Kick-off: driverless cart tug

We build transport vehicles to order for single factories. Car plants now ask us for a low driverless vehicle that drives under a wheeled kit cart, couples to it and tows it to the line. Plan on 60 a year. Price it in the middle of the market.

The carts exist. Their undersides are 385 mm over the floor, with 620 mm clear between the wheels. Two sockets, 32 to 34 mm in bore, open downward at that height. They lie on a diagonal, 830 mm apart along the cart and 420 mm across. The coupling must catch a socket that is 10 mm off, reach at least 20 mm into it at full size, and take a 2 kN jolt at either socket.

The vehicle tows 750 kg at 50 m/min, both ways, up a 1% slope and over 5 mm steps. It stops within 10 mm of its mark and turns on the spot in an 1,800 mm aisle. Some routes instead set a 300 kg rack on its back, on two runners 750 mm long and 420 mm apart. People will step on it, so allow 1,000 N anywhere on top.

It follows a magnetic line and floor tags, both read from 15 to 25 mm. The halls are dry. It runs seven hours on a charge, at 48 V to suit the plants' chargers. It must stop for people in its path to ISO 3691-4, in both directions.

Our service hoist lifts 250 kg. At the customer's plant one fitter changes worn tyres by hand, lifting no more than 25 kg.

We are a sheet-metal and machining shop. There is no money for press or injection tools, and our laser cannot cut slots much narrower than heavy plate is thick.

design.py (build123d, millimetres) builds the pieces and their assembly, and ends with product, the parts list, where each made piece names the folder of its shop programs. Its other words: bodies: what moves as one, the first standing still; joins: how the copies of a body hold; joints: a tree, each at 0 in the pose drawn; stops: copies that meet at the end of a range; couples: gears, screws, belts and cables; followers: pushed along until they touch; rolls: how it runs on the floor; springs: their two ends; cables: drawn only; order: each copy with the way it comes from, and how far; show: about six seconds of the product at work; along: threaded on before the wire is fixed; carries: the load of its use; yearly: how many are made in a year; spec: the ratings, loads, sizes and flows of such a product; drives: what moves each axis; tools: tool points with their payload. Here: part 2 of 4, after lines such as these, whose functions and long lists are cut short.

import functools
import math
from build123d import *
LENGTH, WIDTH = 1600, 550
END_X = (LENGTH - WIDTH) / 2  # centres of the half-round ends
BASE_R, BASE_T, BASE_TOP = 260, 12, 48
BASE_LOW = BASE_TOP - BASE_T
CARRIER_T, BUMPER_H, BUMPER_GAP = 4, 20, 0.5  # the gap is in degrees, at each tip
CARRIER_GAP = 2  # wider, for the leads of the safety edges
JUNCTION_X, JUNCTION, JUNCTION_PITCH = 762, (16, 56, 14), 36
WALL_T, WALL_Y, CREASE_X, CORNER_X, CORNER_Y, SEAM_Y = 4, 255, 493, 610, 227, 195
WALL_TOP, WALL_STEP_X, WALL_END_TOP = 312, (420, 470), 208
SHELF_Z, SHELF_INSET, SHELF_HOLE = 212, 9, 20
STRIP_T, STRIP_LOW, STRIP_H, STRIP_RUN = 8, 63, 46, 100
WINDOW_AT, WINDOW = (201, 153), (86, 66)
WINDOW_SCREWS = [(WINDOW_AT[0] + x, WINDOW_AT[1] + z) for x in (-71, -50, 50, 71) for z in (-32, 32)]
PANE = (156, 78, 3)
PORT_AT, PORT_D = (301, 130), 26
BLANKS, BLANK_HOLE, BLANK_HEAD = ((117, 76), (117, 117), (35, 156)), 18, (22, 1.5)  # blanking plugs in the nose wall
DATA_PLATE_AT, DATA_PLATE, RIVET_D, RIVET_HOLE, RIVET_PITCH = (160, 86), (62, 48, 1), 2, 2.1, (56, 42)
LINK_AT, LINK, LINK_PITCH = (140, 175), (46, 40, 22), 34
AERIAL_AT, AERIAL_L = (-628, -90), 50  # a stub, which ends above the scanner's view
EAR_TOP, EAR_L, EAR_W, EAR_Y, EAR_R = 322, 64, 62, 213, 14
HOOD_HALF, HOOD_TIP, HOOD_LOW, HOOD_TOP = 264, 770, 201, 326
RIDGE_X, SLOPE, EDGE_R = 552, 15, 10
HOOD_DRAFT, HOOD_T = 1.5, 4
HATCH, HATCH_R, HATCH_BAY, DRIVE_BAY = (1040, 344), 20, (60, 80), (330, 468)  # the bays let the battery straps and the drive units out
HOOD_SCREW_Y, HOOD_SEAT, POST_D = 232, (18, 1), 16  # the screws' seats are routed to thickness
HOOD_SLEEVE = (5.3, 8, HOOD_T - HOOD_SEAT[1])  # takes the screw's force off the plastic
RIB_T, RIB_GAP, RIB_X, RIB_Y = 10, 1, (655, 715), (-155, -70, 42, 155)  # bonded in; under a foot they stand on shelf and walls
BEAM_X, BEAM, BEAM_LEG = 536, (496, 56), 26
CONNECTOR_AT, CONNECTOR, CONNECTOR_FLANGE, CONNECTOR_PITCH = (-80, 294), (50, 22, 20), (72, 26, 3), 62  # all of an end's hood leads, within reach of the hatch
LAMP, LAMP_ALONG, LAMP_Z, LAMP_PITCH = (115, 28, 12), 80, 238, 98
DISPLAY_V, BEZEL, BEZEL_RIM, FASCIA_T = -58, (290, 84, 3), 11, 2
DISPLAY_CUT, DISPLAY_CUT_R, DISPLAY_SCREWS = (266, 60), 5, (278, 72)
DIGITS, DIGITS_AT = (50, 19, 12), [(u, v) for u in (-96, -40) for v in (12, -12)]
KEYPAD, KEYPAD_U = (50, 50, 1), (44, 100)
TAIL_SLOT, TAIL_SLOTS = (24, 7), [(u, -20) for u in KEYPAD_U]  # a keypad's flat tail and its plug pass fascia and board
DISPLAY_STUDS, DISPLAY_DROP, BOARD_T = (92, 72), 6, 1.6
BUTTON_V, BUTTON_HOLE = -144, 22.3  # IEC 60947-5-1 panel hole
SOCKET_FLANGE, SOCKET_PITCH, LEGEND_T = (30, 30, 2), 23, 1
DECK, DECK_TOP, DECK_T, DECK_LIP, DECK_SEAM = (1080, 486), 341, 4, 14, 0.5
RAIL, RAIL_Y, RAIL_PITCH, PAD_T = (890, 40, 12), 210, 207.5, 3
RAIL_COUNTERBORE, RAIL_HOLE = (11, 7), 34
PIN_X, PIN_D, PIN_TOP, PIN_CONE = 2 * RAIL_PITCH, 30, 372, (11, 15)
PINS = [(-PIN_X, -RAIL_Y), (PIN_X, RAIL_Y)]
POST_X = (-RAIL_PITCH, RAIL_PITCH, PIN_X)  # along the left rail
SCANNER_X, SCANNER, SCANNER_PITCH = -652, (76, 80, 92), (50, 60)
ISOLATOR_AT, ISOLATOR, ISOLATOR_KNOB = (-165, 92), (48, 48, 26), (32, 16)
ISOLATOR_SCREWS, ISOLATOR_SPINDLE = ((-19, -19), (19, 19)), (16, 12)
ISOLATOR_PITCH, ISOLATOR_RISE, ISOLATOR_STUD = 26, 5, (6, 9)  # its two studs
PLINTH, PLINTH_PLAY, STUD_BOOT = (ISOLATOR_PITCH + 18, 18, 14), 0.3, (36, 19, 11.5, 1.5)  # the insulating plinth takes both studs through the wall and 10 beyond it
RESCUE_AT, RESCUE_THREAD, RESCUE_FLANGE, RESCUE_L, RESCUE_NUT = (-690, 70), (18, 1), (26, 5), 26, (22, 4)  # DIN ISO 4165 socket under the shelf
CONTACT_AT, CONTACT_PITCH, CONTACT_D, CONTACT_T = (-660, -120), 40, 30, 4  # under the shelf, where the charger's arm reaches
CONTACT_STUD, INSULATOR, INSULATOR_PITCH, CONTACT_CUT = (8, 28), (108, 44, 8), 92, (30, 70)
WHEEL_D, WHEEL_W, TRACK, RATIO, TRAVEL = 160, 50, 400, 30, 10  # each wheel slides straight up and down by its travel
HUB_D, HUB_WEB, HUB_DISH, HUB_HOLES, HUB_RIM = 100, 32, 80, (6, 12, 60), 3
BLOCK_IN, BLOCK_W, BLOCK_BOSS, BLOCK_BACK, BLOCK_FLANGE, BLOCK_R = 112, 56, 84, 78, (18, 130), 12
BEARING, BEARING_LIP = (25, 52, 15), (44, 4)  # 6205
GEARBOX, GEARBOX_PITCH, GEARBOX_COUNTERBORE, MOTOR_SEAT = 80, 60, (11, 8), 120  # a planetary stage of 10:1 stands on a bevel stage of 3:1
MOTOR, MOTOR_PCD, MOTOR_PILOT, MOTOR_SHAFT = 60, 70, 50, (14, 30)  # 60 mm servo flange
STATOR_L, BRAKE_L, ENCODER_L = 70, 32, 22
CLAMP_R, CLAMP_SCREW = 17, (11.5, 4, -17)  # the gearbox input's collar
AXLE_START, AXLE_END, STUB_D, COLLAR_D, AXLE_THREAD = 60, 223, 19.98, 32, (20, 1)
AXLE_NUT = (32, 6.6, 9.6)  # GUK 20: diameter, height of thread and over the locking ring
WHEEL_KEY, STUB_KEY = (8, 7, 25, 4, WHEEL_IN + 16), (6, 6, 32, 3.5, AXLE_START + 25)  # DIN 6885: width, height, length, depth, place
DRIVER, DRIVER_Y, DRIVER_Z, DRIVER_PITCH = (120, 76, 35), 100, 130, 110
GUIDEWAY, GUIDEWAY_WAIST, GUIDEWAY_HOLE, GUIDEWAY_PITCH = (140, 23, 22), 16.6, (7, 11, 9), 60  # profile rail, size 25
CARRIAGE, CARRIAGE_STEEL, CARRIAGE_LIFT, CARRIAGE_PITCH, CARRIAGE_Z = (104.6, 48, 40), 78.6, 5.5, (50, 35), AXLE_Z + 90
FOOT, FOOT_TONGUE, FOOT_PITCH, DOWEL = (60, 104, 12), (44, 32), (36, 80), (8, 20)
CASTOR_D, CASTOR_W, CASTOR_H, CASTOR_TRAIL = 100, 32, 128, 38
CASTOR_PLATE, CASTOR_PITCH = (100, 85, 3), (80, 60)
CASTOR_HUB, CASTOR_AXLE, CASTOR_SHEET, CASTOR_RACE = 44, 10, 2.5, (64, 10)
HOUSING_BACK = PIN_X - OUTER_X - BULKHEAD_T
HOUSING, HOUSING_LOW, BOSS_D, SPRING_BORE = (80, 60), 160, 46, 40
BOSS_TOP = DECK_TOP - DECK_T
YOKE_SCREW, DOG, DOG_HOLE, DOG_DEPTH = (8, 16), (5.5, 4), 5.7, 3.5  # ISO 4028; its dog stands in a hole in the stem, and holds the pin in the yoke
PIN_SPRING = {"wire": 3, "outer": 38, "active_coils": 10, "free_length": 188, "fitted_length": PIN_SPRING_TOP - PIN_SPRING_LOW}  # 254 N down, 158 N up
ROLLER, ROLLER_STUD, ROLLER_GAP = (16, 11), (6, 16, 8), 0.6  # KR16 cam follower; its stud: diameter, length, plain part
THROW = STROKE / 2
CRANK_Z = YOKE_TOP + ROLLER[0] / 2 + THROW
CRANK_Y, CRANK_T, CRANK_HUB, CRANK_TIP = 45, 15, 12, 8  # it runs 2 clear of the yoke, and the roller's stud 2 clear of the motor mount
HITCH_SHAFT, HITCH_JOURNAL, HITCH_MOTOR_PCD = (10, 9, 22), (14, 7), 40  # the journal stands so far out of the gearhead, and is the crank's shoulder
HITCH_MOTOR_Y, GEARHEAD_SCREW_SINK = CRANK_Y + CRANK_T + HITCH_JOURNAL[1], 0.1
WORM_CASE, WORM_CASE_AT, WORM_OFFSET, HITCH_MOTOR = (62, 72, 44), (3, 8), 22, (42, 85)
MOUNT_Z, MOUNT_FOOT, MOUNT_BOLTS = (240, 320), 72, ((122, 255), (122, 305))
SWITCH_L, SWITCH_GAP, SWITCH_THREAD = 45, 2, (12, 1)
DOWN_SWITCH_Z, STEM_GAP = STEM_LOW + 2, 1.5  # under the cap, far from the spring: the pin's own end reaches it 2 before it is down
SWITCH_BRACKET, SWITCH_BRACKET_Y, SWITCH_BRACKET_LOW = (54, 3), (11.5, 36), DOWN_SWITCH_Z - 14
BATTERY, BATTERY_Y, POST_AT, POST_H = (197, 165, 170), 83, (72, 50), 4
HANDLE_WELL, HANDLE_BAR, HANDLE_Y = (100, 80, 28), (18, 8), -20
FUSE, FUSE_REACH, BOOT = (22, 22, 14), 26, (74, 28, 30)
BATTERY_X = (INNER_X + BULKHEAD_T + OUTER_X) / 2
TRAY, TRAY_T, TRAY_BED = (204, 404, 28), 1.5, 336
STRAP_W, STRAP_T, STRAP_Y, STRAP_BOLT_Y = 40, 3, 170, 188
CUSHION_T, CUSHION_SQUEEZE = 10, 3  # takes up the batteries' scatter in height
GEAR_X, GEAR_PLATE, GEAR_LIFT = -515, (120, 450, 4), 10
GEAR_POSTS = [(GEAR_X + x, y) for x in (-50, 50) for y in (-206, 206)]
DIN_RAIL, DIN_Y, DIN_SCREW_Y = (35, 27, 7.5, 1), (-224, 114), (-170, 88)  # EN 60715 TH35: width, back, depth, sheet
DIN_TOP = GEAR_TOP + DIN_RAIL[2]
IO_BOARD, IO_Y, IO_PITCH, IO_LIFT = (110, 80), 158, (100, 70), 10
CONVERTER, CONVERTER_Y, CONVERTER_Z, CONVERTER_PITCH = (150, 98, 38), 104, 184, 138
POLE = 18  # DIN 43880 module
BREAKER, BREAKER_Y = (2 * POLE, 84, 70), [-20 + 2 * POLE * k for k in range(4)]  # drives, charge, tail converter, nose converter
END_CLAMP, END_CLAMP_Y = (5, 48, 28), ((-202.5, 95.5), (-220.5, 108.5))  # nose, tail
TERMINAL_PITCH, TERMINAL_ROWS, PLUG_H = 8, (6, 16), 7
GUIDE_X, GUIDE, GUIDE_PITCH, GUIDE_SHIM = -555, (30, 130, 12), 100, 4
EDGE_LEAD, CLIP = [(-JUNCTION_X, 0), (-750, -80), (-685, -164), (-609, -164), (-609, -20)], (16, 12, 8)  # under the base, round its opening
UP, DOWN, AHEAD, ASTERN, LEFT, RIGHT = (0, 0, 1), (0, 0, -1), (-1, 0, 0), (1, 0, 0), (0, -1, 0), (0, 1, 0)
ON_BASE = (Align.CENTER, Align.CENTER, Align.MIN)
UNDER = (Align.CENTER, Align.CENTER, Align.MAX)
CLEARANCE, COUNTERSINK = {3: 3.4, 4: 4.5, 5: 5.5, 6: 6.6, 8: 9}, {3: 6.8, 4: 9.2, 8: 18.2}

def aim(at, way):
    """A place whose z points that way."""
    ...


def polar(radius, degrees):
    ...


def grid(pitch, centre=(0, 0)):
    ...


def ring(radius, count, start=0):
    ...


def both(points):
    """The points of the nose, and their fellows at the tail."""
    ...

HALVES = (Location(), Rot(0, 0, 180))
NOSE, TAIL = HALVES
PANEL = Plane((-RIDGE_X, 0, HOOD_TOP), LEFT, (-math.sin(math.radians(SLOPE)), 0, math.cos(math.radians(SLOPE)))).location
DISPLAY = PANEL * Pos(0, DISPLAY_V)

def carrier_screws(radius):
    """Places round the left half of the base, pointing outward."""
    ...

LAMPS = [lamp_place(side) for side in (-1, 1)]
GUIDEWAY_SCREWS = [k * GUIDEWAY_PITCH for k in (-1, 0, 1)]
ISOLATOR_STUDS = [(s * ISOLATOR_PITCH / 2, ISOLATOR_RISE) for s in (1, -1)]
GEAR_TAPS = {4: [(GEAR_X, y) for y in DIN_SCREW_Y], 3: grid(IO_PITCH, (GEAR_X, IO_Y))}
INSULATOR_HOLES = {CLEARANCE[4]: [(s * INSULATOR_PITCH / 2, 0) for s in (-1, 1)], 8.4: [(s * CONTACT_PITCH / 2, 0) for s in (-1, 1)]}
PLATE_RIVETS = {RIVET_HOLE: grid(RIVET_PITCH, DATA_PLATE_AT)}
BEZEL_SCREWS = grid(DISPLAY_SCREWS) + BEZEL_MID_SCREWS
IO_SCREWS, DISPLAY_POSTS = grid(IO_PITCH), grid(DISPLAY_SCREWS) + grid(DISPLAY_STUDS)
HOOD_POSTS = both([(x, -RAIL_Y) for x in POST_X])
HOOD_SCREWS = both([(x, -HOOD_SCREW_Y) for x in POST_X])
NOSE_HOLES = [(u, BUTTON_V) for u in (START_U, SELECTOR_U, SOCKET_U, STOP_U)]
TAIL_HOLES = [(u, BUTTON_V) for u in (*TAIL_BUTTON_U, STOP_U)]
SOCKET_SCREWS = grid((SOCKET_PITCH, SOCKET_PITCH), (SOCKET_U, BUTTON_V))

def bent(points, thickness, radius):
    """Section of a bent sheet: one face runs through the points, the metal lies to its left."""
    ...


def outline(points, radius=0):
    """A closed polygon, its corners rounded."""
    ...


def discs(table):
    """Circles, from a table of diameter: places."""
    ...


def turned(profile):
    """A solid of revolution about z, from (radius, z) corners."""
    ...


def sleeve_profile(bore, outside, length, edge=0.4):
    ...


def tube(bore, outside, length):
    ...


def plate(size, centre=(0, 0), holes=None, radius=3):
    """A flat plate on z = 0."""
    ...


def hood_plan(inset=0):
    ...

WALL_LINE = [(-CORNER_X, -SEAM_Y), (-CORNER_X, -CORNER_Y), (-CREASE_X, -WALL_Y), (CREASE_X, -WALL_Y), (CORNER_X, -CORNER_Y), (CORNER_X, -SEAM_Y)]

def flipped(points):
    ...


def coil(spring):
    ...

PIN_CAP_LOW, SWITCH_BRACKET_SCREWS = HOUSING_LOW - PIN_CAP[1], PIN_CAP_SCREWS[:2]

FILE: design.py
def make_switch_bracket():
    """Hangs on two of the pin cap's screws, and holds the switch that sees the stem's end."""
    (width, t), (near, leg) = SWITCH_BRACKET, SWITCH_BRACKET_Y
    with BuildPart() as bracket:
        with BuildSketch(Plane.YZ):
            add(bent([(near, PIN_CAP_LOW - t), (leg, PIN_CAP_LOW - t), (leg, SWITCH_BRACKET_LOW)], t, t))
        extrude(amount=width / 2, both=True)
        fillet(bracket.edges().filter_by(Axis.Y).group_by(Axis.Z)[0], 25)  # clears the castor's swing
        fillet(bracket.edges().filter_by(Axis.Z).group_by(Axis.Y)[0], 3)
        with Locations(*[(x, y, PIN_CAP_LOW) for x, y in SWITCH_BRACKET_SCREWS]):
            Hole(CLEARANCE[5] / 2, t + 1)
        with Locations(aim((0, leg, DOWN_SWITCH_Z), LEFT)):
            Hole(SWITCH_THREAD[0] / 2 + 0.2, t + 1)
    return bracket.part


def make_pin_spring():
    return coil(PIN_SPRING)


CRANK_SCREW_Z = 7


def make_crank():
    lean = math.degrees(math.acos((CRANK_HUB - CRANK_TIP) / THROW))
    hub, tip = polar(CRANK_HUB, lean), polar(CRANK_TIP, lean)
    with BuildPart() as crank:
        with BuildSketch():
            with BuildLine():
                ThreePointArc(hub, (-CRANK_HUB, 0), (hub[0], -hub[1]))
                ThreePointArc((THROW + tip[0], tip[1]), (THROW + CRANK_TIP, 0), (THROW + tip[0], -tip[1]))
                for s in (-1, 1):
                    Line((hub[0], s * hub[1]), (THROW + tip[0], s * tip[1]))
            make_face()
            add(discs({HITCH_SHAFT[0]: [(0, 0)], ROLLER_STUD[0]: [(THROW, 0)]}), mode=Mode.SUBTRACT)
        extrude(amount=CRANK_T, dir=UP)
        with Locations(aim((0, 0, CRANK_SCREW_Z), AHEAD)):
            Cylinder(2.5, 2 * CRANK_HUB, align=ON_BASE, mode=Mode.SUBTRACT)  # M5, on the shaft's flat
    return crank.part


HITCH_MOTOR_SCREWS = ring(HITCH_MOTOR_PCD / 2, 4, 45)


def make_motor_mount():
    face = HITCH_MOTOR_Y - WALL_T
    with BuildPart() as mount:
        with BuildSketch(Plane.XY.offset(MOUNT_Z[0])):
            add(bent([(-26, face), (HOUSING_BACK, face), (HOUSING_BACK, face + MOUNT_FOOT)], WALL_T, WALL_T))
        extrude(amount=MOUNT_Z[1] - MOUNT_Z[0], dir=UP)
        fillet(mount.edges().filter_by(Axis.Y).group_by(Axis.X)[0], 15)
        with BuildSketch(Plane.XZ.offset(-face)):
            add(discs({25.2: [(0, CRANK_Z)]}))
        extrude(amount=-WALL_T, mode=Mode.SUBTRACT)
        with Locations(*[aim((x, face, CRANK_Z + z), LEFT) for x, z in HITCH_MOTOR_SCREWS]):  # the roller's stud sweeps over these
            CounterSinkHole(CLEARANCE[4] / 2, COUNTERSINK[4] / 2, WALL_T + 1, 90)
        with Locations(*[aim((HOUSING_BACK, y, z), ASTERN) for y, z in MOUNT_BOLTS]):
            Hole(CLEARANCE[6] / 2)
    return mount.part


# Batteries and electrics

def make_battery_tray():
    half = TRAY[0] / 2
    with BuildPart() as tray:
        with BuildSketch(Plane.XZ):
            add(bent([(-half, TRAY[2]), (-half, 0), (half, 0), (half, TRAY[2])], TRAY_T, TRAY_T))
        extrude(amount=TRAY_BED / 2, both=True)
        fillet(tray.edges().filter_by(Axis.X).group_by(Axis.Z)[-1], 8)
        add(plate((STRAP_W, TRAY[1], TRAY_T)))  # tongues that lie under the strap's feet
        with Locations((0, STRAP_BOLT_Y), (0, -STRAP_BOLT_Y)):
            Hole(CLEARANCE[8] / 2)
    return tray.part


STRAP_H = BATTERY[2] + CUSHION_T - CUSHION_SQUEEZE


def make_battery_strap():
    side = [(TRAY[1] / 2, 0), (STRAP_Y, 0), (STRAP_Y, STRAP_H)]
    with BuildPart() as strap:
        with BuildSketch(Plane.YZ):
            add(bent([(-y, z) for y, z in side] + side[::-1], STRAP_T, STRAP_T))
        extrude(amount=STRAP_W / 2, both=True)
        with Locations((0, STRAP_BOLT_Y), (0, -STRAP_BOLT_Y)):
            Hole(CLEARANCE[8] / 2)
    return strap.part


def make_battery_cushion():
    return plate((STRAP_W - 4, 2 * STRAP_Y - 20, CUSHION_T))


def make_gear_plate():
    return plate(GEAR_PLATE, (GEAR_X, 0), {**GEAR_TAPS, CLEARANCE[5]: GEAR_POSTS}, 5)


def make_guide_shim():
    """Keeps the magnetic guide sensor off the steel base."""
    return plate((*GUIDE[:2], GUIDE_SHIM), holes={CLEARANCE[4]: [(0, s * GUIDE_PITCH / 2) for s in (-1, 1)]})


def make_io_board():
    return plate((*IO_BOARD, BOARD_T), holes={3.2: IO_SCREWS})


def tail_slots():
    with BuildSketch() as slots:
        with Locations(*TAIL_SLOTS):
            SlotOverall(*TAIL_SLOT)
    return slots.sketch


def make_display_board():
    with BuildPart() as board:
        add(plate((*BEZEL[:2], BOARD_T), holes={3.2: DISPLAY_POSTS}))
        extrude(tail_slots(), BOARD_T, mode=Mode.SUBTRACT)
    return board.part


def make_insulator():
    return plate(INSULATOR, holes=INSULATOR_HOLES, radius=6)


CONTACT_PROFILE = [(CONTACT_STUD[0] / 2 - 0.8, CONTACT_STUD[1]), (CONTACT_STUD[0] / 2, CONTACT_STUD[1] - 0.8), (CONTACT_STUD[0] / 2, 0), (CONTACT_D / 2, 0), (CONTACT_D / 2, -CONTACT_T)]


def make_charging_contact():
    return turned([(0, CONTACT_STUD[1]), *CONTACT_PROFILE, (0, -CONTACT_T)])


# Outside

def half_loop(section, gap):
    """A section (out from the centre line, up) run round the left half of the base."""
    with BuildPart() as loop:
        extrude(Plane((-END_X, 0, 0), LEFT, AHEAD) * section, 2 * END_X, dir=ASTERN)
        for s in (-1, 1):
            revolve(Plane((s * END_X, 0, 0), LEFT, AHEAD) * section, Axis((s * END_X, 0, 0), (0, 0, s)), 90 - gap)
    return loop.part


def make_bumper_carrier():
    low, out = BASE_TOP - BUMPER_H, BASE_R + CARRIER_T
    section = outline([(BASE_R, low), (out, low), (out, BASE_TOP), (BASE_R, BASE_TOP)])
    with BuildPart() as carrier:
        add(half_loop(section, CARRIER_GAP))
        with Locations(*carrier_screws(BASE_R + CARRIER_T)):
            CounterSinkHole(CLEARANCE[4] / 2, COUNTERSINK[4] / 2, 2 * CARRIER_T, 90)
    return carrier.part


def make_side_strip():
    run = (Vector(WALL_LINE[4]) - Vector(WALL_LINE[3])).normalized() * STRIP_RUN
    line = [(CREASE_X + run.X, run.Y - WALL_Y), (CREASE_X, -WALL_Y), (-CREASE_X, -WALL_Y), (-CREASE_X - run.X, run.Y - WALL_Y)]
    with BuildPart() as strip:
        extrude(Pos(0, 0, STRIP_LOW) * bent(line, STRIP_T, STRIP_T), STRIP_H, dir=UP)
    return strip.part


def make_side_pane():
    return plate(PANE, WINDOW_AT, {CLEARANCE[3]: WINDOW_SCREWS})


def make_data_plate():
    return plate(DATA_PLATE, DATA_PLATE_AT, PLATE_RIVETS, 2)


@functools.cache
def hood_body(inset=0, below=0):
    """The hood as a solid, shrunk by inset and run on below its rim."""
    with BuildPart() as body:
        with BuildSketch(Plane.XY.offset(HOOD_LOW - below)):
            add(hood_plan(inset))
        extrude(amount=HOOD_TOP - HOOD_LOW + below + 10)
        draft(body.faces().filter_by(lambda f: abs(f.normal_at().Z) < 0.5), Plane.XY.offset(HOOD_LOW), HOOD_DRAFT)
        with BuildSketch(Plane.XZ) as side:
            run, fall = polar(300, SLOPE)
            slope = [(RIDGE_X + run, 0), (RIDGE_X + run, HOOD_TOP - fall), (RIDGE_X, HOOD_TOP)]
            Polygon(*slope, *flipped(slope), align=None)
            fillet(side.vertices().group_by(Axis.Y)[-1], 40)
            if inset:
                offset(amount=-inset)
        extrude(amount=WIDTH, both=True, mode=Mode.INTERSECT)
        crown = [edge for face in body.faces() if face.normal_at().Z > 0.5 for edge in face.edges()]
        fillet([edge for edge in crown if sum(edge.is_same(other) for other in crown) == 1], EDGE_R - inset)
    return body.part


HOOD_TOP_HOLES = {BOSS_D + 4: PINS, POST_D + 4: HOOD_POSTS, HOOD_SLEEVE[1] + 2: HOOD_SCREWS}  # wide, so that the hood can grow with heat
HATCH_BAYS = grid((2 * BATTERY_X, HATCH[1]))
LAMP_SCREWS = [(s * LAMP_PITCH / 2, 0) for s in (-1, 1)]
LAMP_HOLES = {8: [(0, 0)], CLEARANCE[3]: LAMP_SCREWS}


def make_hood():
    with BuildPart() as hood:
        add(hood_body())
        add(hood_body(HOOD_T, 2), mode=Mode.SUBTRACT)
        with BuildSketch(Plane.XY.offset(HOOD_TOP)):
            RectangleRounded(*HATCH, HATCH_R)
            RectangleRounded(*DRIVE_BAY, HATCH_R)
            with Locations(*HATCH_BAYS):
                RectangleRounded(*HATCH_BAY, HATCH_R)
            add(discs(HOOD_TOP_HOLES))
        with BuildSketch(Plane(DISPLAY)):
            RectangleRounded(*DISPLAY_CUT, DISPLAY_CUT_R)
            add(discs({CLEARANCE[3]: BEZEL_SCREWS}))
        for half, holes in ((NOSE, NOSE_HOLES), (TAIL, TAIL_HOLES)):
            with BuildSketch(Plane(half * PANEL)):
                add(discs({BUTTON_HOLE: holes}))
        with BuildSketch(Plane(PANEL)):
            add(discs({CLEARANCE[3]: SOCKET_SCREWS}))
        with BuildSketch(*[Plane(half * lamp) for half in HALVES for lamp in LAMPS]):
            add(discs(LAMP_HOLES))
        extrude(amount=2 * HOOD_T, both=True, mode=Mode.SUBTRACT)
        with Locations(*[DISPLAY * Pos(u, v) for u, v in grid(DISPLAY_STUDS)]):  # under the fascia
            CounterSinkHole(CLEARANCE[3] / 2, COUNTERSINK[3] / 2, 2 * HOOD_T, 90)
        with Locations(*[(x, y, HOOD_TOP) for x, y in HOOD_SCREWS]):
            Cylinder(HOOD_SEAT[0] / 2, HOOD_SEAT[1], align=UNDER, mode=Mode.SUBTRACT)
    return hood.part


CONNECTOR_SCREWS = [(s * CONNECTOR_PITCH / 2, 0) for s in (-1, 1)]


def make_hood_beam():
    """Spans under the crown from side wall to side wall; x is the vehicle's y, and y its height."""
    half, top, foot = BEAM[0] / 2, HOOD_TOP - HOOD_T, WALL_END_TOP + RIB_GAP
    side = [(half, top), (half, foot), (half - BEAM_LEG, foot), (half - BEAM_LEG, top - BEAM[1])]
    with BuildPart() as beam:
        with BuildSketch() as face:
            add(outline(side + flipped(side)))
            fillet(face.vertices().filter_by(lambda v: v.Y > foot + 1), 12)
            with Locations(CONNECTOR_AT):
                Rectangle(CONNECTOR[0] + 0.6, CONNECTOR[1] + 0.6, mode=Mode.SUBTRACT)
                with Locations(*CONNECTOR_SCREWS):
                    Circle(CLEARANCE[3] / 2, mode=Mode.SUBTRACT)
        extrude(amount=RIB_T)
    return beam.part


def make_hood_rib():
    """Fills the height between panel and shelf; x is the vehicle's, and y its height."""
    lean, foot = math.radians(SLOPE), SHELF_Z + WALL_T + RIB_GAP
    top = [(-x, HOOD_TOP - HOOD_T / math.cos(lean) - (x - RIDGE_X) * math.tan(lean)) for x in RIB_X]
    with BuildPart() as rib:
        extrude(outline(top + [(x, foot) for x, _ in top[::-1]]), RIB_T, dir=UP)
    return rib.part


def make_bezel():
    with BuildPart() as bezel:
        with BuildSketch():
            RectangleRounded(*BEZEL[:2], 2)
            RectangleRounded(BEZEL[0] - 2 * BEZEL_RIM, BEZEL[1] - 2 * BEZEL_RIM, 2, mode=Mode.SUBTRACT)
        extrude(amount=BEZEL[2])
        with Locations(*[(u, v, BEZEL[2]) for u, v in BEZEL_SCREWS]):
            CounterSinkHole(CLEARANCE[3] / 2, COUNTERSINK[3] / 2, counter_sink_angle=90)
    return bezel.part


def make_fascia():
    with BuildPart() as fascia:
        add(plate((*BEZEL[:2], FASCIA_T), holes={CLEARANCE[3]: BEZEL_SCREWS}, radius=2))
        with BuildSketch():
            add(tail_slots())
            with Locations(*DIGITS_AT):
                RectangleRounded(DIGITS[0] + 1, DIGITS[1] + 1, 0.5)
        extrude(amount=FASCIA_T, mode=Mode.SUBTRACT)
    return fascia.part


RAIL_SCREW_X = (0, *POST_X)


def make_deck():
    """A lid with its four edges folded down; z = 0 is its top."""
    length, width = DECK[0] / 2, DECK[1] / 2
    with BuildPart() as deck:  # the lips meet at the corners; the small relief above each seam is not welded shut
        for plane, half, run, lap in ((Plane.XZ, length, width, 0), (Plane.YZ, width, length, DECK_T + DECK_SEAM)):
            with BuildSketch(plane):
                add(bent([(half, -DECK_LIP), (half, 0), (-half, 0), (-half, -DECK_LIP)], DECK_T, DECK_T))
            extrude(amount=run - 2 * DECK_T - 1, both=True)
            with BuildSketch(plane), Locations((0, -DECK_LIP)), GridLocations(2 * half - DECK_T, 0, 2, 1):
                Rectangle(DECK_T, DECK_LIP - 2 * DECK_T - 0.5, align=(Align.CENTER, Align.MIN))
            extrude(amount=run - lap, both=True)
        with BuildSketch():
            add(discs({RAIL_HOLE + 2: PINS, CLEARANCE[6]: both([(x, -RAIL_Y) for x in RAIL_SCREW_X])}))
        extrude(amount=-DECK_T, mode=Mode.SUBTRACT)
    return deck.part


def make_rail():
    with BuildPart() as rail:
        Box(*RAIL, align=ON_BASE)
        with Locations((-PIN_X, 0)):
            Hole(RAIL_HOLE / 2)
        with Locations(*[(x, 0, RAIL[2]) for x in RAIL_SCREW_X]):
            CounterBoreHole(CLEARANCE[6] / 2, RAIL_COUNTERBORE[0] / 2, RAIL_COUNTERBORE[1])
    return rail.part

def make_rail_pad():
    return plate((*RAIL[:2], PAD_T), holes={RAIL_HOLE: [(-PIN_X, 0)], RAIL_COUNTERBORE[0] + 1: [(x, 0) for x in RAIL_SCREW_X]}, radius=1)


POST_PROFILE = sleeve_profile(CLEARANCE[6], POST_D, BOSS_TOP - EAR_TOP)


def make_deck_post():
    return turned(POST_PROFILE)


# Standard parts

CAP_HEAD = {3: (5.5, 2.5), 4: (7, 3), 5: (8.5, 4), 6: (10, 5), 8: (13, 6)}  # ISO 4762 head and key
BUTTON_HEAD = {3: (5.7, 1.65, 2), 4: (7.6, 2.2, 2.5), 5: (9.5, 2.75, 3), 6: (10.5, 3.3, 4), 8: (14, 4.4, 5)}  # ISO 7380
HEXAGON = {3: (5.5, 2, 2.4, 4), 5: (8, 3.5, 4.7, 6.2), 6: (10, 4, 5.2, 7), 8: (13, 5.3, 6.8, 9.2), 12: (18, 7.5, 10.8, 14.4)}  # flats, head, nut, lock nut
THIN_NUT = 6  # ISO 4035 M12
WASHER = {5: (5.3, 15, 1), 6: (6.4, 12, 0.5), 20: (21, 37, 3)}  # ISO 7093, DIN 137 pressed flat, ISO 7089


def hexagon(flats):
    with BuildSketch() as shape:
        RegularPolygon(flats / 2, 6, major_radius=False)
    return shape.sketch


def socket_screw(head, d, length, key, depth):
    """head: its outline from the shank up to the axis."""
    with BuildPart() as screw:
        add(turned([(0, -length), (d / 2 - 0.1 * d, -length), (d / 2, 0.1 * d - length), *head]))
        extrude(Pos(0, 0, head[-1][1]) * hexagon(key), -depth, mode=Mode.SUBTRACT)
    return screw.part


def cap_screw(d, length):
    r, key = CAP_HEAD[d][0] / 2, CAP_HEAD[d][1]
    return socket_screw([(d / 2, 0), (r, 0), (r, 0.9 * d), (r - 0.1 * d, d), (0, d)], d, length, key, 0.55 * d)


def button_screw(d, length):
    across, high, key = BUTTON_HEAD[d]
    return socket_screw([(d / 2, 0), (across / 2, 0), (across / 2, 0.15 * high), (0.42 * across, 0.55 * high), (0.22 * across, high), (0, high)], d, length, key, 0.6 * high)


def countersunk_screw(d, length):
    return socket_screw([(d / 2, -0.62 * d), (1.12 * d, 0), (0, 0)], d, length, BUTTON_HEAD[d][2], 0.4 * d)


def rivet(d, grip):
    head = [(0, 0.6 * d), (0.5 * d, 0.45 * d), (0.875 * d, 0), (d / 2, 0)]
    return turned(head + [(r, -grip - z) for r, z in head[::-1]])


def set_screw(d, length):
    return socket_screw([(d / 2, 0), (0, 0)], d, length, d / 2, 0.6 * d)


def make_yoke_set_screw():
    d, length = YOKE_SCREW
    with BuildPart() as screw:
        add(set_screw(d, length - DOG[1]))
        with Locations((0, 0, -length)):
            Cylinder(DOG[0] / 2, DOG[1], align=ON_BASE)
    return screw.part


def hex_bolt(d, length):
    with BuildPart() as bolt:
        add(turned([(0, -length), (d / 2 - 0.6, -length), (d / 2, 0.6 - length), (d / 2, 0), (0, 0)]))
        extrude(hexagon(HEXAGON[d][0]), HEXAGON[d][1])
    return bolt.part


def nut(d, flats, height):
    with BuildPart() as piece:
        extrude(hexagon(flats), height)
        Hole(d / 2)
    return piece.part


def hex_nut(d):
    return nut(d, HEXAGON[d][0], HEXAGON[d][2])


def lock_nut(d):
    with BuildPart() as piece:
        add(hex_nut(d))
        add(tube(d, 0.9 * HEXAGON[d][0], HEXAGON[d][3]))
    return piece.part


def make_dowel():
    d, length = DOWEL
    return turned([(0, 0), (d / 2 - 0.4, 0), (d / 2, 1.2), (d / 2, length - 1.2), (d / 2 - 0.4, length), (0, length)])


def standoff(d, length, stud, deep):
    """Male below, female above."""
    with BuildPart() as piece:
        extrude(hexagon(HEXAGON[d][0]), length)
        if stud:
            Cylinder(d / 2, stud, align=UNDER)
        with Locations((0, 0, length)):
            Cylinder(d / 2, deep, align=UNDER, mode=Mode.SUBTRACT)
    return piece.part


def circlip(shaft, groove_d):
    with BuildPart() as clip:
        with BuildSketch():
            with Locations((0, 0.5)):
                Circle(groove_d / 2 + 2.4)
            with Locations((-3.8, -groove_d / 2 - 1.6), (3.8, -groove_d / 2 - 1.6)):
                Circle(2.4)
                Circle(1, mode=Mode.SUBTRACT)
            Circle(groove_d / 2, mode=Mode.SUBTRACT)
            with Locations((0, -shaft / 2)):
                Rectangle(3.6, shaft, mode=Mode.SUBTRACT)
        extrude(amount=1.2)
    return clip.part


def parallel_key(key):
    with BuildPart() as piece:
        with BuildSketch():
            SlotOverall(key[2], key[0])
        extrude(amount=key[1])
    return piece.part


def make_axle_nut():
    with BuildPart() as piece:
        add(tube(AXLE_THREAD[0], *AXLE_NUT[:2]))
        add(tube(AXLE_THREAD[0], AXLE_NUT[0] - 5, AXLE_NUT[2]))
        with PolarLocations(AXLE_NUT[0] / 2, 4):
            Box(4, 4, 2 * AXLE_NUT[2], mode=Mode.SUBTRACT)
    return piece.part


def grommet(hole, t):
    r, lip = hole / 2, hole / 14
    return turned([(r - 4, -2), (r + lip, -2), (r + lip, 0), (r, 0), (r, t), (r + lip, t), (r + lip, t + 2), (r - 4, t + 2)])


def make_blanking_plug():
    """In a wall from z = 0 to its thickness."""
    r, (head, high) = BLANK_HOLE / 2, BLANK_HEAD
    return turned([(0, -high), (head / 2 - 1, -high), (head / 2, 0), (r, 0), (r, WALL_T), (r + 1, WALL_T), (r - 0.5, WALL_T + 2), (r - 2, WALL_T + 2), (r - 2, 0), (0, 0)])


def cable_lug(hole):
    with BuildPart() as lug:
        with BuildSketch():
            with Locations((5, 0)):
                SlotOverall(25, 15)
            Circle(hole / 2, mode=Mode.SUBTRACT)
        extrude(amount=1.5)
        with Locations(aim((13, 0, 5), ASTERN)):
            Cylinder(4.5, 14, align=ON_BASE)
    return lug.part


# Bought units of the running gear

def make_tyre():
    with BuildPart() as tyre:
        add(tube(HUB_D, WHEEL_D, WHEEL_W))
        fillet(tyre.edges().filter_by(GeomType.CIRCLE).group_by(SortBy.RADIUS)[-1], 5)
    return tyre.part


def guideway_section(play=0):
    w, waist, h = GUIDEWAY[1] / 2 + play, GUIDEWAY_WAIST / 2 + play, GUIDEWAY[2]
    side = [(w, 0), (w, 0.45 * h), (waist, 0.58 * h), (waist, 0.68 * h), (w, 0.8 * h), (w, 0.95 * h + play), (w - 0.05 * h, h + play)]
    return Plane.YZ * outline(side + flipped(side))


def make_guideway():
    """Lies on z = 0 and runs along x."""
    with BuildPart() as guideway:
        extrude(guideway_section(), GUIDEWAY[0] / 2, both=True)
        with Locations(*[(x, 0, GUIDEWAY[2]) for x in GUIDEWAY_SCREWS]):
            CounterBoreHole(GUIDEWAY_HOLE[0] / 2, GUIDEWAY_HOLE[1] / 2, GUIDEWAY_HOLE[2])
    return guideway.part


def make_carriage():
    length, width, height = CARRIAGE
    with BuildPart() as carriage:
        with Locations((0, 0, CARRIAGE_LIFT)):
            Box(CARRIAGE_STEEL, width, height - CARRIAGE_LIFT, align=ON_BASE)
            Box(length, width - 1.5, height - CARRIAGE_LIFT - 2, align=ON_BASE)  # end caps
        extrude(guideway_section(0.15), length, both=True, mode=Mode.SUBTRACT)
        with Locations((0, 0, height)), GridLocations(*CARRIAGE_PITCH, 2, 2):
            Cylinder(3, 8, align=UNDER, mode=Mode.SUBTRACT)
    return carriage.part


GEARBOX_MID = BLOCK_IN - GEARBOX / 2
MOTOR_SCREWS = ring(MOTOR_PCD / 2, 4, 45)
OUTPUT_COLLAR = (44, 8, 40)


def make_gearbox_case():
    with BuildPart() as case:
        with BuildSketch(Plane.XY.offset(BLOCK_IN)):
            RectangleRounded(GEARBOX, GEARBOX, 8)
        extrude(amount=-GEARBOX)
        with Locations((0, 0, BLOCK_IN)):
            Cylinder(BEARING[1] / 2 - 0.02, BEARING_LIP[1], align=ON_BASE)  # the spigot bears on the inner bearing's outer ring
            with Locations((0, 0, BEARING_LIP[1])):
                CounterBoreHole(17.6, BEARING_LIP[0] / 2, 6)
            with GridLocations(GEARBOX_PITCH, GEARBOX_PITCH, 2, 2):
                Cylinder(3, 14, align=UNDER, mode=Mode.SUBTRACT)
        with Locations((0, 0, OUTPUT_COLLAR[2] - 0.1)):
            Cylinder(OUTPUT_COLLAR[0] / 2 + 0.1, OUTPUT_COLLAR[1] + 0.2, align=ON_BASE, mode=Mode.SUBTRACT)
        with Locations(Pos(0, MOTOR_SEAT, GEARBOX_MID) * Rot(-90, 0, 0)):
            Cylinder(MOTOR / 2 + 0.5, MOTOR_SEAT - GEARBOX / 2, align=UNDER)
            Box(MOTOR + 2, MOTOR + 2, 12, align=UNDER)
            CounterBoreHole(12.1, MOTOR_PILOT / 2, 4, MOTOR_SEAT)
            Cylinder(CLAMP_R + 1, MOTOR_SHAFT[1], align=UNDER, mode=Mode.SUBTRACT)
            with Locations(aim(CLAMP_SCREW, RIGHT)):
                Cylinder(4, MOTOR, align=ON_BASE, mode=Mode.SUBTRACT)  # for the key to the clamp screw
            with Locations(*MOTOR_SCREWS):
                Cylinder(2.5, 12, align=UNDER, mode=Mode.SUBTRACT)
    return case.part


def make_gearbox_output():
    """A keyed hollow shaft."""
    with BuildPart() as sleeve:
        with Locations((0, 0, OUTPUT_COLLAR[2])):
            add(tube(round(STUB_D), *OUTPUT_COLLAR[:2]))
        with Locations((0, 0, BLOCK_IN - GEARBOX + 2)):
            add(tube(round(STUB_D), 35, GEARBOX - 4))
            Box(12.8, STUB_KEY[0], GEARBOX, align=(Align.MIN, Align.CENTER, Align.MIN), mode=Mode.SUBTRACT)
    return sleeve.part


def make_gearbox_input():
    """In the motor's place; its slit collar clamps the motor's shaft."""
    tip, r, z = 17.7 - MOTOR_SEAT, MOTOR_SHAFT[0] / 2, CLAMP_SCREW[2]
    with BuildPart() as hub:
        add(turned([(0, tip), (10, tip), (12, -40), (12, z - 7), (CLAMP_R, z - 7), (CLAMP_R, z + 7), (r, z + 7), (r, -MOTOR_SHAFT[1] - 1), (0, -MOTOR_SHAFT[1] - 1)]))
        with Locations((0, 0, -MOTOR_SHAFT[1])):
            Box(CLAMP_R, 1.5, MOTOR_SHAFT[1], align=(Align.MIN, Align.CENTER, Align.MIN), mode=Mode.SUBTRACT)
        with Locations(aim(CLAMP_SCREW, RIGHT)):
            Cylinder(3.7, CLAMP_R, align=ON_BASE, mode=Mode.SUBTRACT)
            Cylinder(CLEARANCE[4] / 2, CLAMP_SCREW[1], align=UNDER, mode=Mode.SUBTRACT)
            Hole(2)
    return hub.part


def motor_section():
    with BuildSketch() as section:
        RectangleRounded(MOTOR, MOTOR, 3)
        with GridLocations(MOTOR, MOTOR, 2, 2):
            RectangleRounded(22, 22, 5, mode=Mode.SUBTRACT)  # room for the flange screws
    return section.sketch


ENCODER_PLUG_PITCH = 20
MOTOR_PLUG_X, POWER_PLUG_Z, BRAKE_PLUG_Z, ENCODER_PLUG_Z = MOTOR / 2 + 14, STATOR_L - 20, STATOR_L + BRAKE_L / 2, STATOR_L + BRAKE_L + ENCODER_L / 2


def make_motor_stator():
    with BuildPart() as stator:
        add(plate((MOTOR, MOTOR, 7), holes={CLEARANCE[5]: MOTOR_SCREWS}))
        extrude(motor_section(), STATOR_L)
        Cylinder(MOTOR_PILOT / 2 - 0.02, 3, align=UNDER)
        Hole(MOTOR_SHAFT[0] / 2 + 0.1)
        with Locations((0, 0, 14)):
            Cylinder(15.5, STATOR_L, align=ON_BASE, mode=Mode.SUBTRACT)
        with Locations(aim((MOTOR / 2, 0, POWER_PLUG_Z), ASTERN)):
            Cylinder(9, 14, align=ON_BASE)  # keyed socket for the phases
    return stator.part


def make_motor_brake():
    with BuildPart() as brake:
        extrude(Pos(0, 0, STATOR_L) * motor_section(), BRAKE_L)
        Hole(MOTOR_SHAFT[0] / 2 + 0.1)
        with Locations(aim((MOTOR / 2, 0, BRAKE_PLUG_Z), ASTERN)):
            Cylinder(6, 14, align=ON_BASE)  # the coil has a socket of its own
    return brake.part


def make_motor_encoder():
    with BuildPart() as encoder:
        extrude(Pos(0, 0, STATOR_L + BRAKE_L) * motor_section(), ENCODER_L)
        chamfer(encoder.faces().sort_by(Axis.Z)[-1].edges(), 2)
        Cylinder(MOTOR_SHAFT[0] / 2 + 0.1, STATOR_L + BRAKE_L + 15, align=ON_BASE, mode=Mode.SUBTRACT)
        with Locations(*[aim((MOTOR / 2, s * ENCODER_PLUG_PITCH / 2, ENCODER_PLUG_Z), ASTERN) for s in (-1, 1)]):
            Cylinder(7, 14, align=ON_BASE)  # one socket for the driver, one for the speed monitor
    return encoder.part


def make_motor_rotor():
    r, end = MOTOR_SHAFT[0] / 2, STATOR_L + BRAKE_L + 14
    return turned([(0, -MOTOR_SHAFT[1]), (r, -MOTOR_SHAFT[1]), (r, 14.2), (15, 14.2), (15, STATOR_L - 0.2), (r, STATOR_L - 0.2), (r, end), (0, end)])


def make_castor_plate():
    thick, (race, high) = CASTOR_PLATE[2], CASTOR_RACE
    floor = thick + high + CASTOR_SHEET
    with BuildPart() as piece:
        with Locations((0, 0, -thick)):
            add(plate(CASTOR_PLATE, holes={CLEARANCE[8]: grid(CASTOR_PITCH)}, radius=7.5))
        add(turned([(0, -thick), (0.36 * race, -thick), (0.46 * race, -thick - 0.45 * high), (6, -thick - 0.45 * high), (6, -floor - 0.2), (9, -floor - 0.2), (6, -floor - 3.2), (0, -floor - 3.2)]))
    return piece.part


CASTOR_WHEEL_AT = (-CASTOR_TRAIL, 0, CASTOR_D / 2 - CASTOR_H)


def make_castor_fork():
    top, (race, high) = -CASTOR_PLATE[2] - CASTOR_RACE[1], CASTOR_RACE
    y, (x, _, z) = CASTOR_HUB / 2 + CASTOR_SHEET, CASTOR_WHEEL_AT
    with BuildPart() as fork:
        with BuildSketch(Plane.YZ):
            add(bent([(y, -CASTOR_H), (y, top), (-y, top), (-y, -CASTOR_H)], CASTOR_SHEET, 1.5 * CASTOR_SHEET))
        extrude(amount=CASTOR_D, both=True)
        with BuildSketch(Plane.XZ):
            add(outline([(race / 2, top + 9), (-race / 2, top + 9), (x - 15, z - 13), (x + 9, z - 13), (race / 2, top - high)], 8))
        extrude(amount=CASTOR_D, both=True, mode=Mode.INTERSECT)
        with Locations((0, 0, top)):
            Cone(race / 2, 0.46 * race, high / 2, align=ON_BASE)
            Cylinder(6.1, 3 * high, mode=Mode.SUBTRACT)
        with Locations(aim(CASTOR_WHEEL_AT, RIGHT)):
            Cylinder(CASTOR_AXLE / 2, 2 * y)
        for s in (-1, 1):
            extrude(Plane((x, s * y, z), ASTERN, (0, s, 0)) * hexagon(16), 6.5)
    return fork.part


def make_castor_wheel():
    r, w, hub, bore = CASTOR_D / 2, CASTOR_W / 2, CASTOR_HUB / 2 - 0.2, CASTOR_AXLE / 2 + 0.1
    side = [(bore, hub), (11, hub), (11, 6), (0.66 * r, 6), (0.7 * r, w), (r, w)]
    with BuildPart() as wheel:
        add(turned(side + [(x, -z) for x, z in side[::-1]]))
        fillet(wheel.edges().filter_by(GeomType.CIRCLE).group_by(SortBy.RADIUS)[-1], 5)
    return wheel.part


WORM_AXIS = aim((WORM_CASE_AT[0] + WORM_CASE[0] / 2, WORM_OFFSET, WORM_CASE[2] / 2), ASTERN)  # the motor hangs under the gear case
WORM_SOCKET = (7, 10)


def make_hitch_gearhead():
    with BuildPart() as gearhead:
        add(plate(WORM_CASE, WORM_CASE_AT, radius=6))
        fillet(gearhead.faces().sort_by(Axis.Z)[-1].edges(), 3)
        Cylinder(12.5, 2.5, align=UNDER)
        Cylinder(HITCH_JOURNAL[0] / 2 + 0.05, 24, mode=Mode.SUBTRACT)
        with Locations(*HITCH_MOTOR_SCREWS):
            Cylinder(2, 8, align=ON_BASE, mode=Mode.SUBTRACT)
        with Locations((0, 0, WORM_CASE[2])):
            Cylinder(*WORM_SOCKET, align=ON_BASE)
    return gearhead.part


def make_hitch_motor():
    r, end = HITCH_MOTOR[0] / 2, HITCH_MOTOR[1]
    return turned([(0, 0), (r, 0), (r, end - 6), (r - 2, end - 4), (7, end - 4), (7, end), (0, end)])


def make_hitch_shaft():
    d, flat, length = HITCH_SHAFT
    with BuildPart() as shaft:
        with Locations((0, 0, -length)):
            Cylinder(d / 2 - 0.01, length, align=ON_BASE)
            with Locations((d / 2 - flat, 0)):
                Box(d, d, length, align=(Align.MAX, Align.CENTER, Align.MIN), mode=Mode.SUBTRACT)
        with Locations((0, 0, -HITCH_JOURNAL[1])):
            Cylinder(HITCH_JOURNAL[0] / 2, HITCH_JOURNAL[1] + 11.8, align=ON_BASE)
    return shaft.part


def make_roller_stud():
    r, end = ROLLER_STUD[0] / 2, -ROLLER[1] - 2 * ROLLER_GAP
    return turned([(0, ROLLER_STUD[1]), (r, ROLLER_STUD[1]), (r, 0), (6, 0), (6, -1.5), (4, -1.5), (4, end + 1.5), (6, end + 1.5), (6, end), (0, end)])


def make_roller():
    side = [(4.03, -1.6), (6.1, -1.6), (6.1, -ROLLER_GAP), (ROLLER[0] / 2, -ROLLER_GAP)]
    return turned(side + [(r, -ROLLER[1] - 2 * ROLLER_GAP - z) for r, z in side[::-1]])


# Bought electrics

POSTS = [(s * POST_AT[0], POST_AT[1]) for s in (-1, 1)]


def make_battery():
    with BuildPart() as battery:
        Box(*BATTERY, align=ON_BASE)
        fillet(battery.edges(), 3)
        with Locations((0, 0, BATTERY[2] - 22)):  # the lid's seam
            Box(BATTERY[0], BATTERY[1], 1.5, mode=Mode.SUBTRACT)
            Box(BATTERY[0] - 3, BATTERY[1] - 3, 1.5)
        with Locations((0, HANDLE_Y, BATTERY[2])):  # the handle, sunk in the lid
            Box(*HANDLE_WELL, align=UNDER, mode=Mode.SUBTRACT)
            Box(HANDLE_WELL[0], *HANDLE_BAR, align=UNDER)
        with Locations(*[(x, y, BATTERY[2] + POST_H) for x, y in POSTS]):
            Cylinder(9, POST_H, align=UNDER)
            Cylinder(3, 12, align=UNDER, mode=Mode.SUBTRACT)
    return battery.part


LUG_T, LUG_REACH, LUG_RISE = 1.5, 27, 5


def make_battery_fuse():
    """Its tongue lies on a post; the lug is screwed to the top of its body."""
    with BuildPart() as fuse:
        add(plate((FUSE_REACH + 8, 15, LUG_T), (FUSE_REACH / 2 - 4, 0), {6.4: [(0, 0)]}, 5))
        add(plate(FUSE, (FUSE_REACH, 0)))
        with Locations((FUSE_REACH, 0, FUSE[2])):
            Cylinder(3, 10, align=UNDER, mode=Mode.SUBTRACT)
    return fuse.part


def make_terminal_boot():
    """About a post, whose top is z = 0; it grips the head of the post's bolt, and the cable leaves by its far end."""
    length, width, height = BOOT
    middle, head = length / 2 - width / 2, LUG_T + WASHER[6][2]
    with BuildPart() as boot:
        with Locations((0, 0, -POST_H)):
            add(plate(BOOT, (middle, 0), radius=8))
            add(plate((length - 4, width - 4, height - 2), (middle, 0), radius=6), mode=Mode.SUBTRACT)
            with Locations((length - width / 2, 0)):
                Box(10, 12, height - 2, align=ON_BASE, mode=Mode.SUBTRACT)
        with Locations((0, 0, head)):
            Cylinder(8, height - POST_H - head - 1, align=ON_BASE)
        extrude(Pos(0, 0, head) * hexagon(HEXAGON[6][0]), HEXAGON[6][1], mode=Mode.SUBTRACT)
    return boot.part


def isolator_spindle(play=0):
    """Its contact carrier keeps it in the case."""
    r, deep = ISOLATOR_SPINDLE[0] / 2 + play, ISOLATOR_SPINDLE[1]
    return [(0, -deep - play), (r + 4, -deep - play), (r + 4, play - deep / 2), (r, play - deep / 2), (r, 0)]


def make_isolator():
    """Lies against a wall at z = 0; its two studs stand on a plinth of its own plastic, which passes the wall."""
    with BuildPart() as isolator:
        Box(*ISOLATOR, align=UNDER)
        fillet(isolator.edges().filter_by(Axis.Z), 2)
        chamfer(isolator.faces().sort_by(Axis.Z)[0].edges(), 1)
        with Locations(*[aim((x, y, -ISOLATOR[2]), DOWN) for x, y in ISOLATOR_SCREWS]):
            CounterBoreHole(CLEARANCE[4] / 2, 4, 6)
        with Locations(aim((0, 0, -ISOLATOR[2]), DOWN)):
            add(turned([(0, 0), *isolator_spindle(0.1)[::-1]]), mode=Mode.SUBTRACT)
        with BuildSketch(), Locations((0, ISOLATOR_RISE)):
            SlotOverall(*PLINTH[:2])
        extrude(amount=PLINTH[2])
        chamfer(isolator.edges().group_by(Axis.Z)[-1], 0.5)
        with Locations(*[(x, y, PLINTH[2]) for x, y in ISOLATOR_STUDS]):
            Cylinder(ISOLATOR_STUD[0] / 2, ISOLATOR_STUD[1], align=ON_BASE)
    return isolator.part


def make_stud_boot():
    """Stands on the plinth at z = 0; it grips the stud's nut, and the cable leaves by its far end."""
    length, width, height, wall = STUD_BOOT
    seat = LUG_T + WASHER[6][2]
    with BuildPart() as boot:
        with BuildSketch():
            Circle(width / 2)
            Rectangle(length - width / 2, width, align=(Align.MIN, Align.CENTER))
        extrude(amount=height)
        fillet(boot.faces().sort_by(Axis.Z)[-1].edges().sort_by(Axis.X)[:-1], 4)
        with BuildSketch(), Locations((length - width / 2 + wall, 0)):
            SlotOverall(2 * length, width - 2 * wall)
        extrude(amount=seat, mode=Mode.SUBTRACT)
        extrude(hexagon(HEXAGON[6][0]), height - wall, mode=Mode.SUBTRACT)
        with Locations((width / 2, 0)):
            Box(length, 10, height - wall, align=(Align.MIN, Align.CENTER, Align.MIN), mode=Mode.SUBTRACT)  # for the lug's barrel
    return boot.part


def make_rescue_socket():
    """Its flange lies under a sheet at z = 0; the plug goes in from below."""
    r, (flange, high) = RESCUE_THREAD[0] / 2, RESCUE_FLANGE
    return turned([(0, 18), (6, 18), (6, -high), (flange / 2 - 2, -high), (flange / 2, 2 - high), (flange / 2, 0), (r, 0), (r, 14), (r - 1.5, 14), (r - 1.5, RESCUE_L), (0, RESCUE_L)])


def make_isolator_knob():
    d, high = ISOLATOR_KNOB
    with BuildPart() as knob:
        add(turned([*isolator_spindle(), (d / 2, 0), (d / 2, 4), (d / 2 - 2, 6), (0, 6)]))
        add(plate((9, d + 4, high)))
    return knob.part


def make_converter():
    """Its terminals are on its upper edge."""
    with BuildPart() as converter:
        add(plate((*CONVERTER[:2], 3), holes={CLEARANCE[4]: [(s * CONVERTER_PITCH / 2, 0) for s in (-1, 1)]}))
        Box(CONVERTER[0] - 24, *CONVERTER[1:], align=ON_BASE)
    return converter.part


CONNECTOR_MOUTH, HOOD_PLUG = 8, (CONNECTOR[0] - 4.2, CONNECTOR[1] - 4.2, 32)


def make_hood_socket():
    """Its flange lies on the beam at z = 0; a rib in its mouth keys the plug."""
    with BuildPart() as socket:
        Box(*CONNECTOR, align=UNDER)
        add(plate(CONNECTOR_FLANGE, holes={CLEARANCE[3]: CONNECTOR_SCREWS}))
        with Locations((0, 0, CONNECTOR_FLANGE[2])):
            Box(CONNECTOR[0] - 4, CONNECTOR[1] - 4, CONNECTOR_MOUTH, align=UNDER, mode=Mode.SUBTRACT)
            with Locations((10, CONNECTOR[1] / 2 - 2)):
                Box(3, 4, CONNECTOR_MOUTH, align=UNDER)
    return socket.part


def make_hood_plug():
    with BuildPart() as plug:
        Box(*HOOD_PLUG, align=ON_BASE)
        chamfer(plug.edges().group_by(Axis.Z)[0], 0.8)
        with Locations((10, HOOD_PLUG[1] / 2)):
            Box(3.2, 4, CONNECTOR_MOUTH + 1, align=ON_BASE, mode=Mode.SUBTRACT)
    return plug.part


def make_servo_driver():
    """Its sockets are on its upper edge."""
    with BuildPart() as driver:
        add(plate((*DRIVER[:2], 3), holes={CLEARANCE[4]: [(s * DRIVER_PITCH / 2, 0) for s in (-1, 1)]}))
        Box(DRIVER[0] - 22, DRIVER[1], DRIVER[2], align=ON_BASE)
        with Locations((0, 0, DRIVER[2])), GridLocations(8, 0, 11, 1):
            Box(4, DRIVER[1], 12, mode=Mode.SUBTRACT)  # cooling fins
    return driver.part


def make_din_rail():
    width, back, depth, t = DIN_RAIL
    side = [(width / 2, depth - t), (back / 2, depth - t), (back / 2, 0)]
    with BuildPart() as rail:
        with BuildSketch(Plane.XZ.offset(-DIN_Y[1])):
            add(bent([(-x, z) for x, z in side] + side[::-1], t, 0.5))
        extrude(amount=DIN_Y[1] - DIN_Y[0], dir=LEFT)
        with Locations(*[(0, y) for y in DIN_SCREW_Y]):
            Hole(CLEARANCE[4] / 2)
    return rail.part


def rail_unit(size, pitch=TERMINAL_PITCH):
    """A housing that clips onto a TH35 rail, whose top is z = 0; two rows of terminals lie along each upper edge."""
    width, length, height = size[:3]
    with BuildPart() as unit:
        with Locations((0, 0, -5)):
            Box(length, width - 0.2, height + 5, align=ON_BASE)
        chamfer(unit.edges().group_by(Axis.Z)[-1], 1)
        Box(DIN_RAIL[0] + 0.1, width, DIN_RAIL[3] + 0.05, align=UNDER, mode=Mode.SUBTRACT)
        Box(DIN_RAIL[0] - 4, width, 5, align=UNDER, mode=Mode.SUBTRACT)
        for row in TERMINAL_ROWS:
            with Locations((0, 0, height)), GridLocations(length - 2 * row, pitch, 2, int(width // pitch)):
                Box(6, 6, 2, mode=Mode.SUBTRACT)
        with Locations((0, 0, height)):
            Box(length / 4, width - 8, 1.5, align=UNDER, mode=Mode.SUBTRACT)
    return unit.part


def make_end_clamp():
    """Keeps the units from creeping along the rail."""
    width, length, height = END_CLAMP
    with BuildPart() as clamp:
        with Locations((0, 0, -5)):
            Box(length, width, height + 5, align=ON_BASE)
        chamfer(clamp.edges().filter_by(Axis.Y).group_by(Axis.Z)[-1], 8)
        Box(DIN_RAIL[0] + 0.1, width, DIN_RAIL[3] + 0.05, align=UNDER, mode=Mode.SUBTRACT)
        Box(DIN_RAIL[0] - 4, width, 5, align=UNDER, mode=Mode.SUBTRACT)
    return clamp.part


def make_cable_clip():
    """Hangs under z = 0; the lead runs along x."""
    with BuildPart() as clip:
        Box(*CLIP[:2], 1.5, align=UNDER)
        Box(CLIP[0] / 2, CLIP[2], CLIP[2], align=UNDER)
        with Locations(aim((0, 0, -CLIP[2] / 2), ASTERN)):
            Cylinder(2, CLIP[0], mode=Mode.SUBTRACT)
        with Locations((0, 0, -CLIP[2] / 2)):
            Box(CLIP[0], 2.5, CLIP[2], align=UNDER, mode=Mode.SUBTRACT)
    return clip.part


def make_breaker():
    with BuildPart() as breaker:
        add(rail_unit(BREAKER, POLE))
        with Locations((4, 0, BREAKER[2] - 2)):
            Box(6, BREAKER[0] - 10, 10, align=ON_BASE)  # lever
    return breaker.part


def make_busbar():
    """A two-pole comb whose teeth stand in the breakers' terminals."""
    with BuildPart() as busbar:
        Box(10, BREAKER[0] * len(BREAKER_Y) - 2, 8, align=ON_BASE)
        with GridLocations(0, POLE, 1, 2 * len(BREAKER_Y)):
            Box(6, 6, 2)
    return busbar.part


def make_inductive_switch():
    return turned([(0, 0), (6, 0), (6, SWITCH_L - 8), (5, SWITCH_L - 8), (4, SWITCH_L), (0, SWITCH_L)])


def floor_sensor(size, holes):
    """Hangs under z = 0 on two sunk M4 screws."""
    with BuildPart() as sensor:
        Box(*size, align=UNDER)
        chamfer(sensor.edges().group_by(Axis.Z)[0], 2)
        with Locations(*[aim((x, y, -size[2]), DOWN) for x, y in holes]):
            CounterBoreHole(CLEARANCE[4] / 2, 4, 4)
    return sensor.part


SCANNER_PLUG = 16


def make_scanner_body():
    with BuildPart() as scanner:
        with BuildSketch() as plan:
            Rectangle(*SCANNER[:2])
            fillet(plan.vertices().group_by(Axis.X)[0], 24)
        extrude(amount=-SCANNER[2])
        with GridLocations(*SCANNER_PITCH, 2, 2):
            Cylinder(2.5, 10, align=UNDER, mode=Mode.SUBTRACT)
        Cylinder(8, SCANNER_PLUG, align=ON_BASE)
    return scanner.part


def make_scanner_window():
    z = -SCANNER[2]
    return turned([(0, z), (29, z), (36, z - 34), (36, z - 42), (33, z - 45), (0, z - 45)])


def make_end_link():
    """Lies against a wall at z = 0 and looks toward -z."""
    with BuildPart() as link:
        Box(*LINK, align=UNDER)
        fillet(link.edges().filter_by(Axis.Z), 3)
        with Locations(*[aim((s * LINK_PITCH / 2, 0, -LINK[2]), DOWN) for s in (-1, 1)]):
            CounterBoreHole(CLEARANCE[4] / 2, 4, 6)
        with Locations((0, 0, -LINK[2])):
            Box(18, 24, 2, mode=Mode.SUBTRACT)
    return link.part


SIDE_LINK_DEPTH = 32


def make_side_link():
    with BuildPart() as link:
        with Locations((0, 0, -6)):
            add(plate((*PANE[:2], 6), WINDOW_AT, {3: WINDOW_SCREWS}))
        with Locations(WINDOW_AT):
            Box(*WINDOW, SIDE_LINK_DEPTH, align=UNDER)
    return link.part


def make_sounder():
    """Its mouth stands in the wall's round port; its shoulder is bonded to the inside of the wall."""
    r = PORT_D / 2 - 0.1
    return turned([(0, -1.5), (r - 1, -1.5), (r - 1, 0), (r, 0), (r, -WALL_T), (r + 4, -WALL_T), (r + 4, -30), (0, -30)])


def make_aerial():
    return turned([(0, 14), (4, 14), (4, 0), (7, 0), (7, 2 - AERIAL_L), (5, -AERIAL_L), (0, -AERIAL_L)])


def make_edge_junction():
    with BuildPart() as box:
        Box(*JUNCTION, align=ON_BASE)
        chamfer(box.edges().group_by(Axis.Z)[-1], 1)
        with Locations((0, JUNCTION_PITCH / 2), (0, -JUNCTION_PITCH / 2)):
            Hole(CLEARANCE[4] / 2)
        extrude(Plane((0, -JUNCTION[1] / 2, 8), ASTERN, LEFT) * hexagon(10), 6)  # capped test socket
        with Locations(aim((0, -JUNCTION[1] / 2, 8), LEFT)):
            Cylinder(4, 14, align=ON_BASE)
    return box.part


def make_safety_edge():
    back, front = BASE_R + CARRIER_T, WIDTH / 2
    with BuildSketch() as section:
        with Locations(((back + front) / 2, BASE_TOP - BUMPER_H / 2)):
            Rectangle(front - back, BUMPER_H)
        fillet(section.vertices().group_by(Axis.X)[-1], 9)
    return half_loop(section.sketch, BUMPER_GAP)


def make_earthing_chain():
    """An eye under the base at z = 0, and links that fall to the floor and trail along +x."""
    floor = 7 - BASE_LOW
    path = [(9, -2.5), (17, -15), (26, floor + 2), (42, floor), (58, floor), (74, floor)]
    with BuildPart() as chain:
        with Locations((0, 0, -2)):
            add(plate((22, 12, 2), (4, 0), {CLEARANCE[5]: [(0, 0)]}, 5))
        for k, (a, b) in enumerate(zip(path, path[1:])):
            a, b = Vector(a[0] + 3, 0, a[1] - 2), Vector(b[0] + 3, 0, b[1] - 2)
            plane = Plane((a + b) / 2, b - a, RIGHT if k % 2 else (b - a).cross(Vector(RIGHT)))
            with BuildSketch(plane):
                SlotOverall((b - a).length + 5, 9)
                SlotOverall((b - a).length, 4, mode=Mode.SUBTRACT)
            extrude(amount=1.2, both=True)
    return chain.part


LAMP_SEAT = 6


def make_lamp():
    with BuildPart() as lamp:
        with BuildSketch():
            SlotOverall(*LAMP[:2])
        extrude(amount=LAMP[2])
        fillet(lamp.faces().sort_by(Axis.Z)[-1].edges(), 7)
        with Locations((0, 0, LAMP[2] - 2.5)), GridLocations(13, 0, 6, 1):
            Sphere(4.5)
        with Locations(*[(x, y, LAMP[2]) for x, y in LAMP_SCREWS]):
            CounterBoreHole(CLEARANCE[3] / 2, 3.2, LAMP[2] - LAMP_SEAT)
    return lamp.part


SWITCH_DEPTH, STOP_COLLAR = 40, 15


def switch_body(height):
    """A one-piece 22 mm switch: collar in front of the panel, thread and contacts behind."""
    return turned([(0, -SWITCH_DEPTH), (10, -SWITCH_DEPTH), (10, -16), (11, -16), (11, 0), (14, 0), (14, height - 1), (13, height), (11, height), (11, 3), (0, 3)])


def make_stop_head():
    return turned([(0, 3), (10.9, 3), (10.9, 21), (15, 24), (15, 31), (12, 35), (0, 36)])


def make_button_cap():
    return turned([(0, 3), (10.9, 3), (10.9, 13), (9, 14), (0, 14)])


def make_selector_knob():
    with BuildPart() as knob:
        add(turned([(0, 3), (10.9, 3), (10.9, 20), (12.5, 20), (12.5, 27), (0, 27)]))
        with Locations((0, 0, 27)):
            add(plate((9, 25, 17)))
    return knob.part


def make_pendant_socket():
    with BuildPart() as socket:
        add(plate(SOCKET_FLANGE, holes={3.2: grid((SOCKET_PITCH, SOCKET_PITCH))}))
        add(turned([(0, -22), (10, -22), (10, -8), (11, -8), (11, 0), (10, 0), (10, 14), (8, 14), (8, 4), (0, 4)]))
        with Locations((0, 0, 4)), PolarLocations(4.5, 5):
            Cylinder(0.75, 7, align=ON_BASE)
    return socket.part


def make_socket_cap():
    return turned([(0, 0), (11, 0), (12.5, 1.5), (12.5, 12), (10, 12), (10, 3), (0, 3)])


def make_panel_nut():
    with BuildPart() as piece:
        add(tube(22, 29, 6))
        with PolarLocations(14.5, 12):
            Hole(1.4)
    return piece.part


def make_keypad():
    with BuildPart() as keypad:
        add(plate(KEYPAD, radius=2))
        with BuildSketch(Plane.XY.offset(KEYPAD[2])):
            with GridLocations(12, 12, 4, 4):
                RectangleRounded(9, 9, 1.5)
        extrude(amount=0.6)
    return keypad.part


# Places

def twice(piece, *places):
    """Copies at these places in the front half, then in the rear half."""
    return [half * place * piece for half in HALVES for place in places or [Location()]]


def at_z(z):
    return Pos(0, 0, z)

def on_rail(y):
    return Pos(GEAR_X, y, DIN_TOP)


def on_panel(u, z=0):
    return PANEL * Pos(u, BUTTON_V, z)
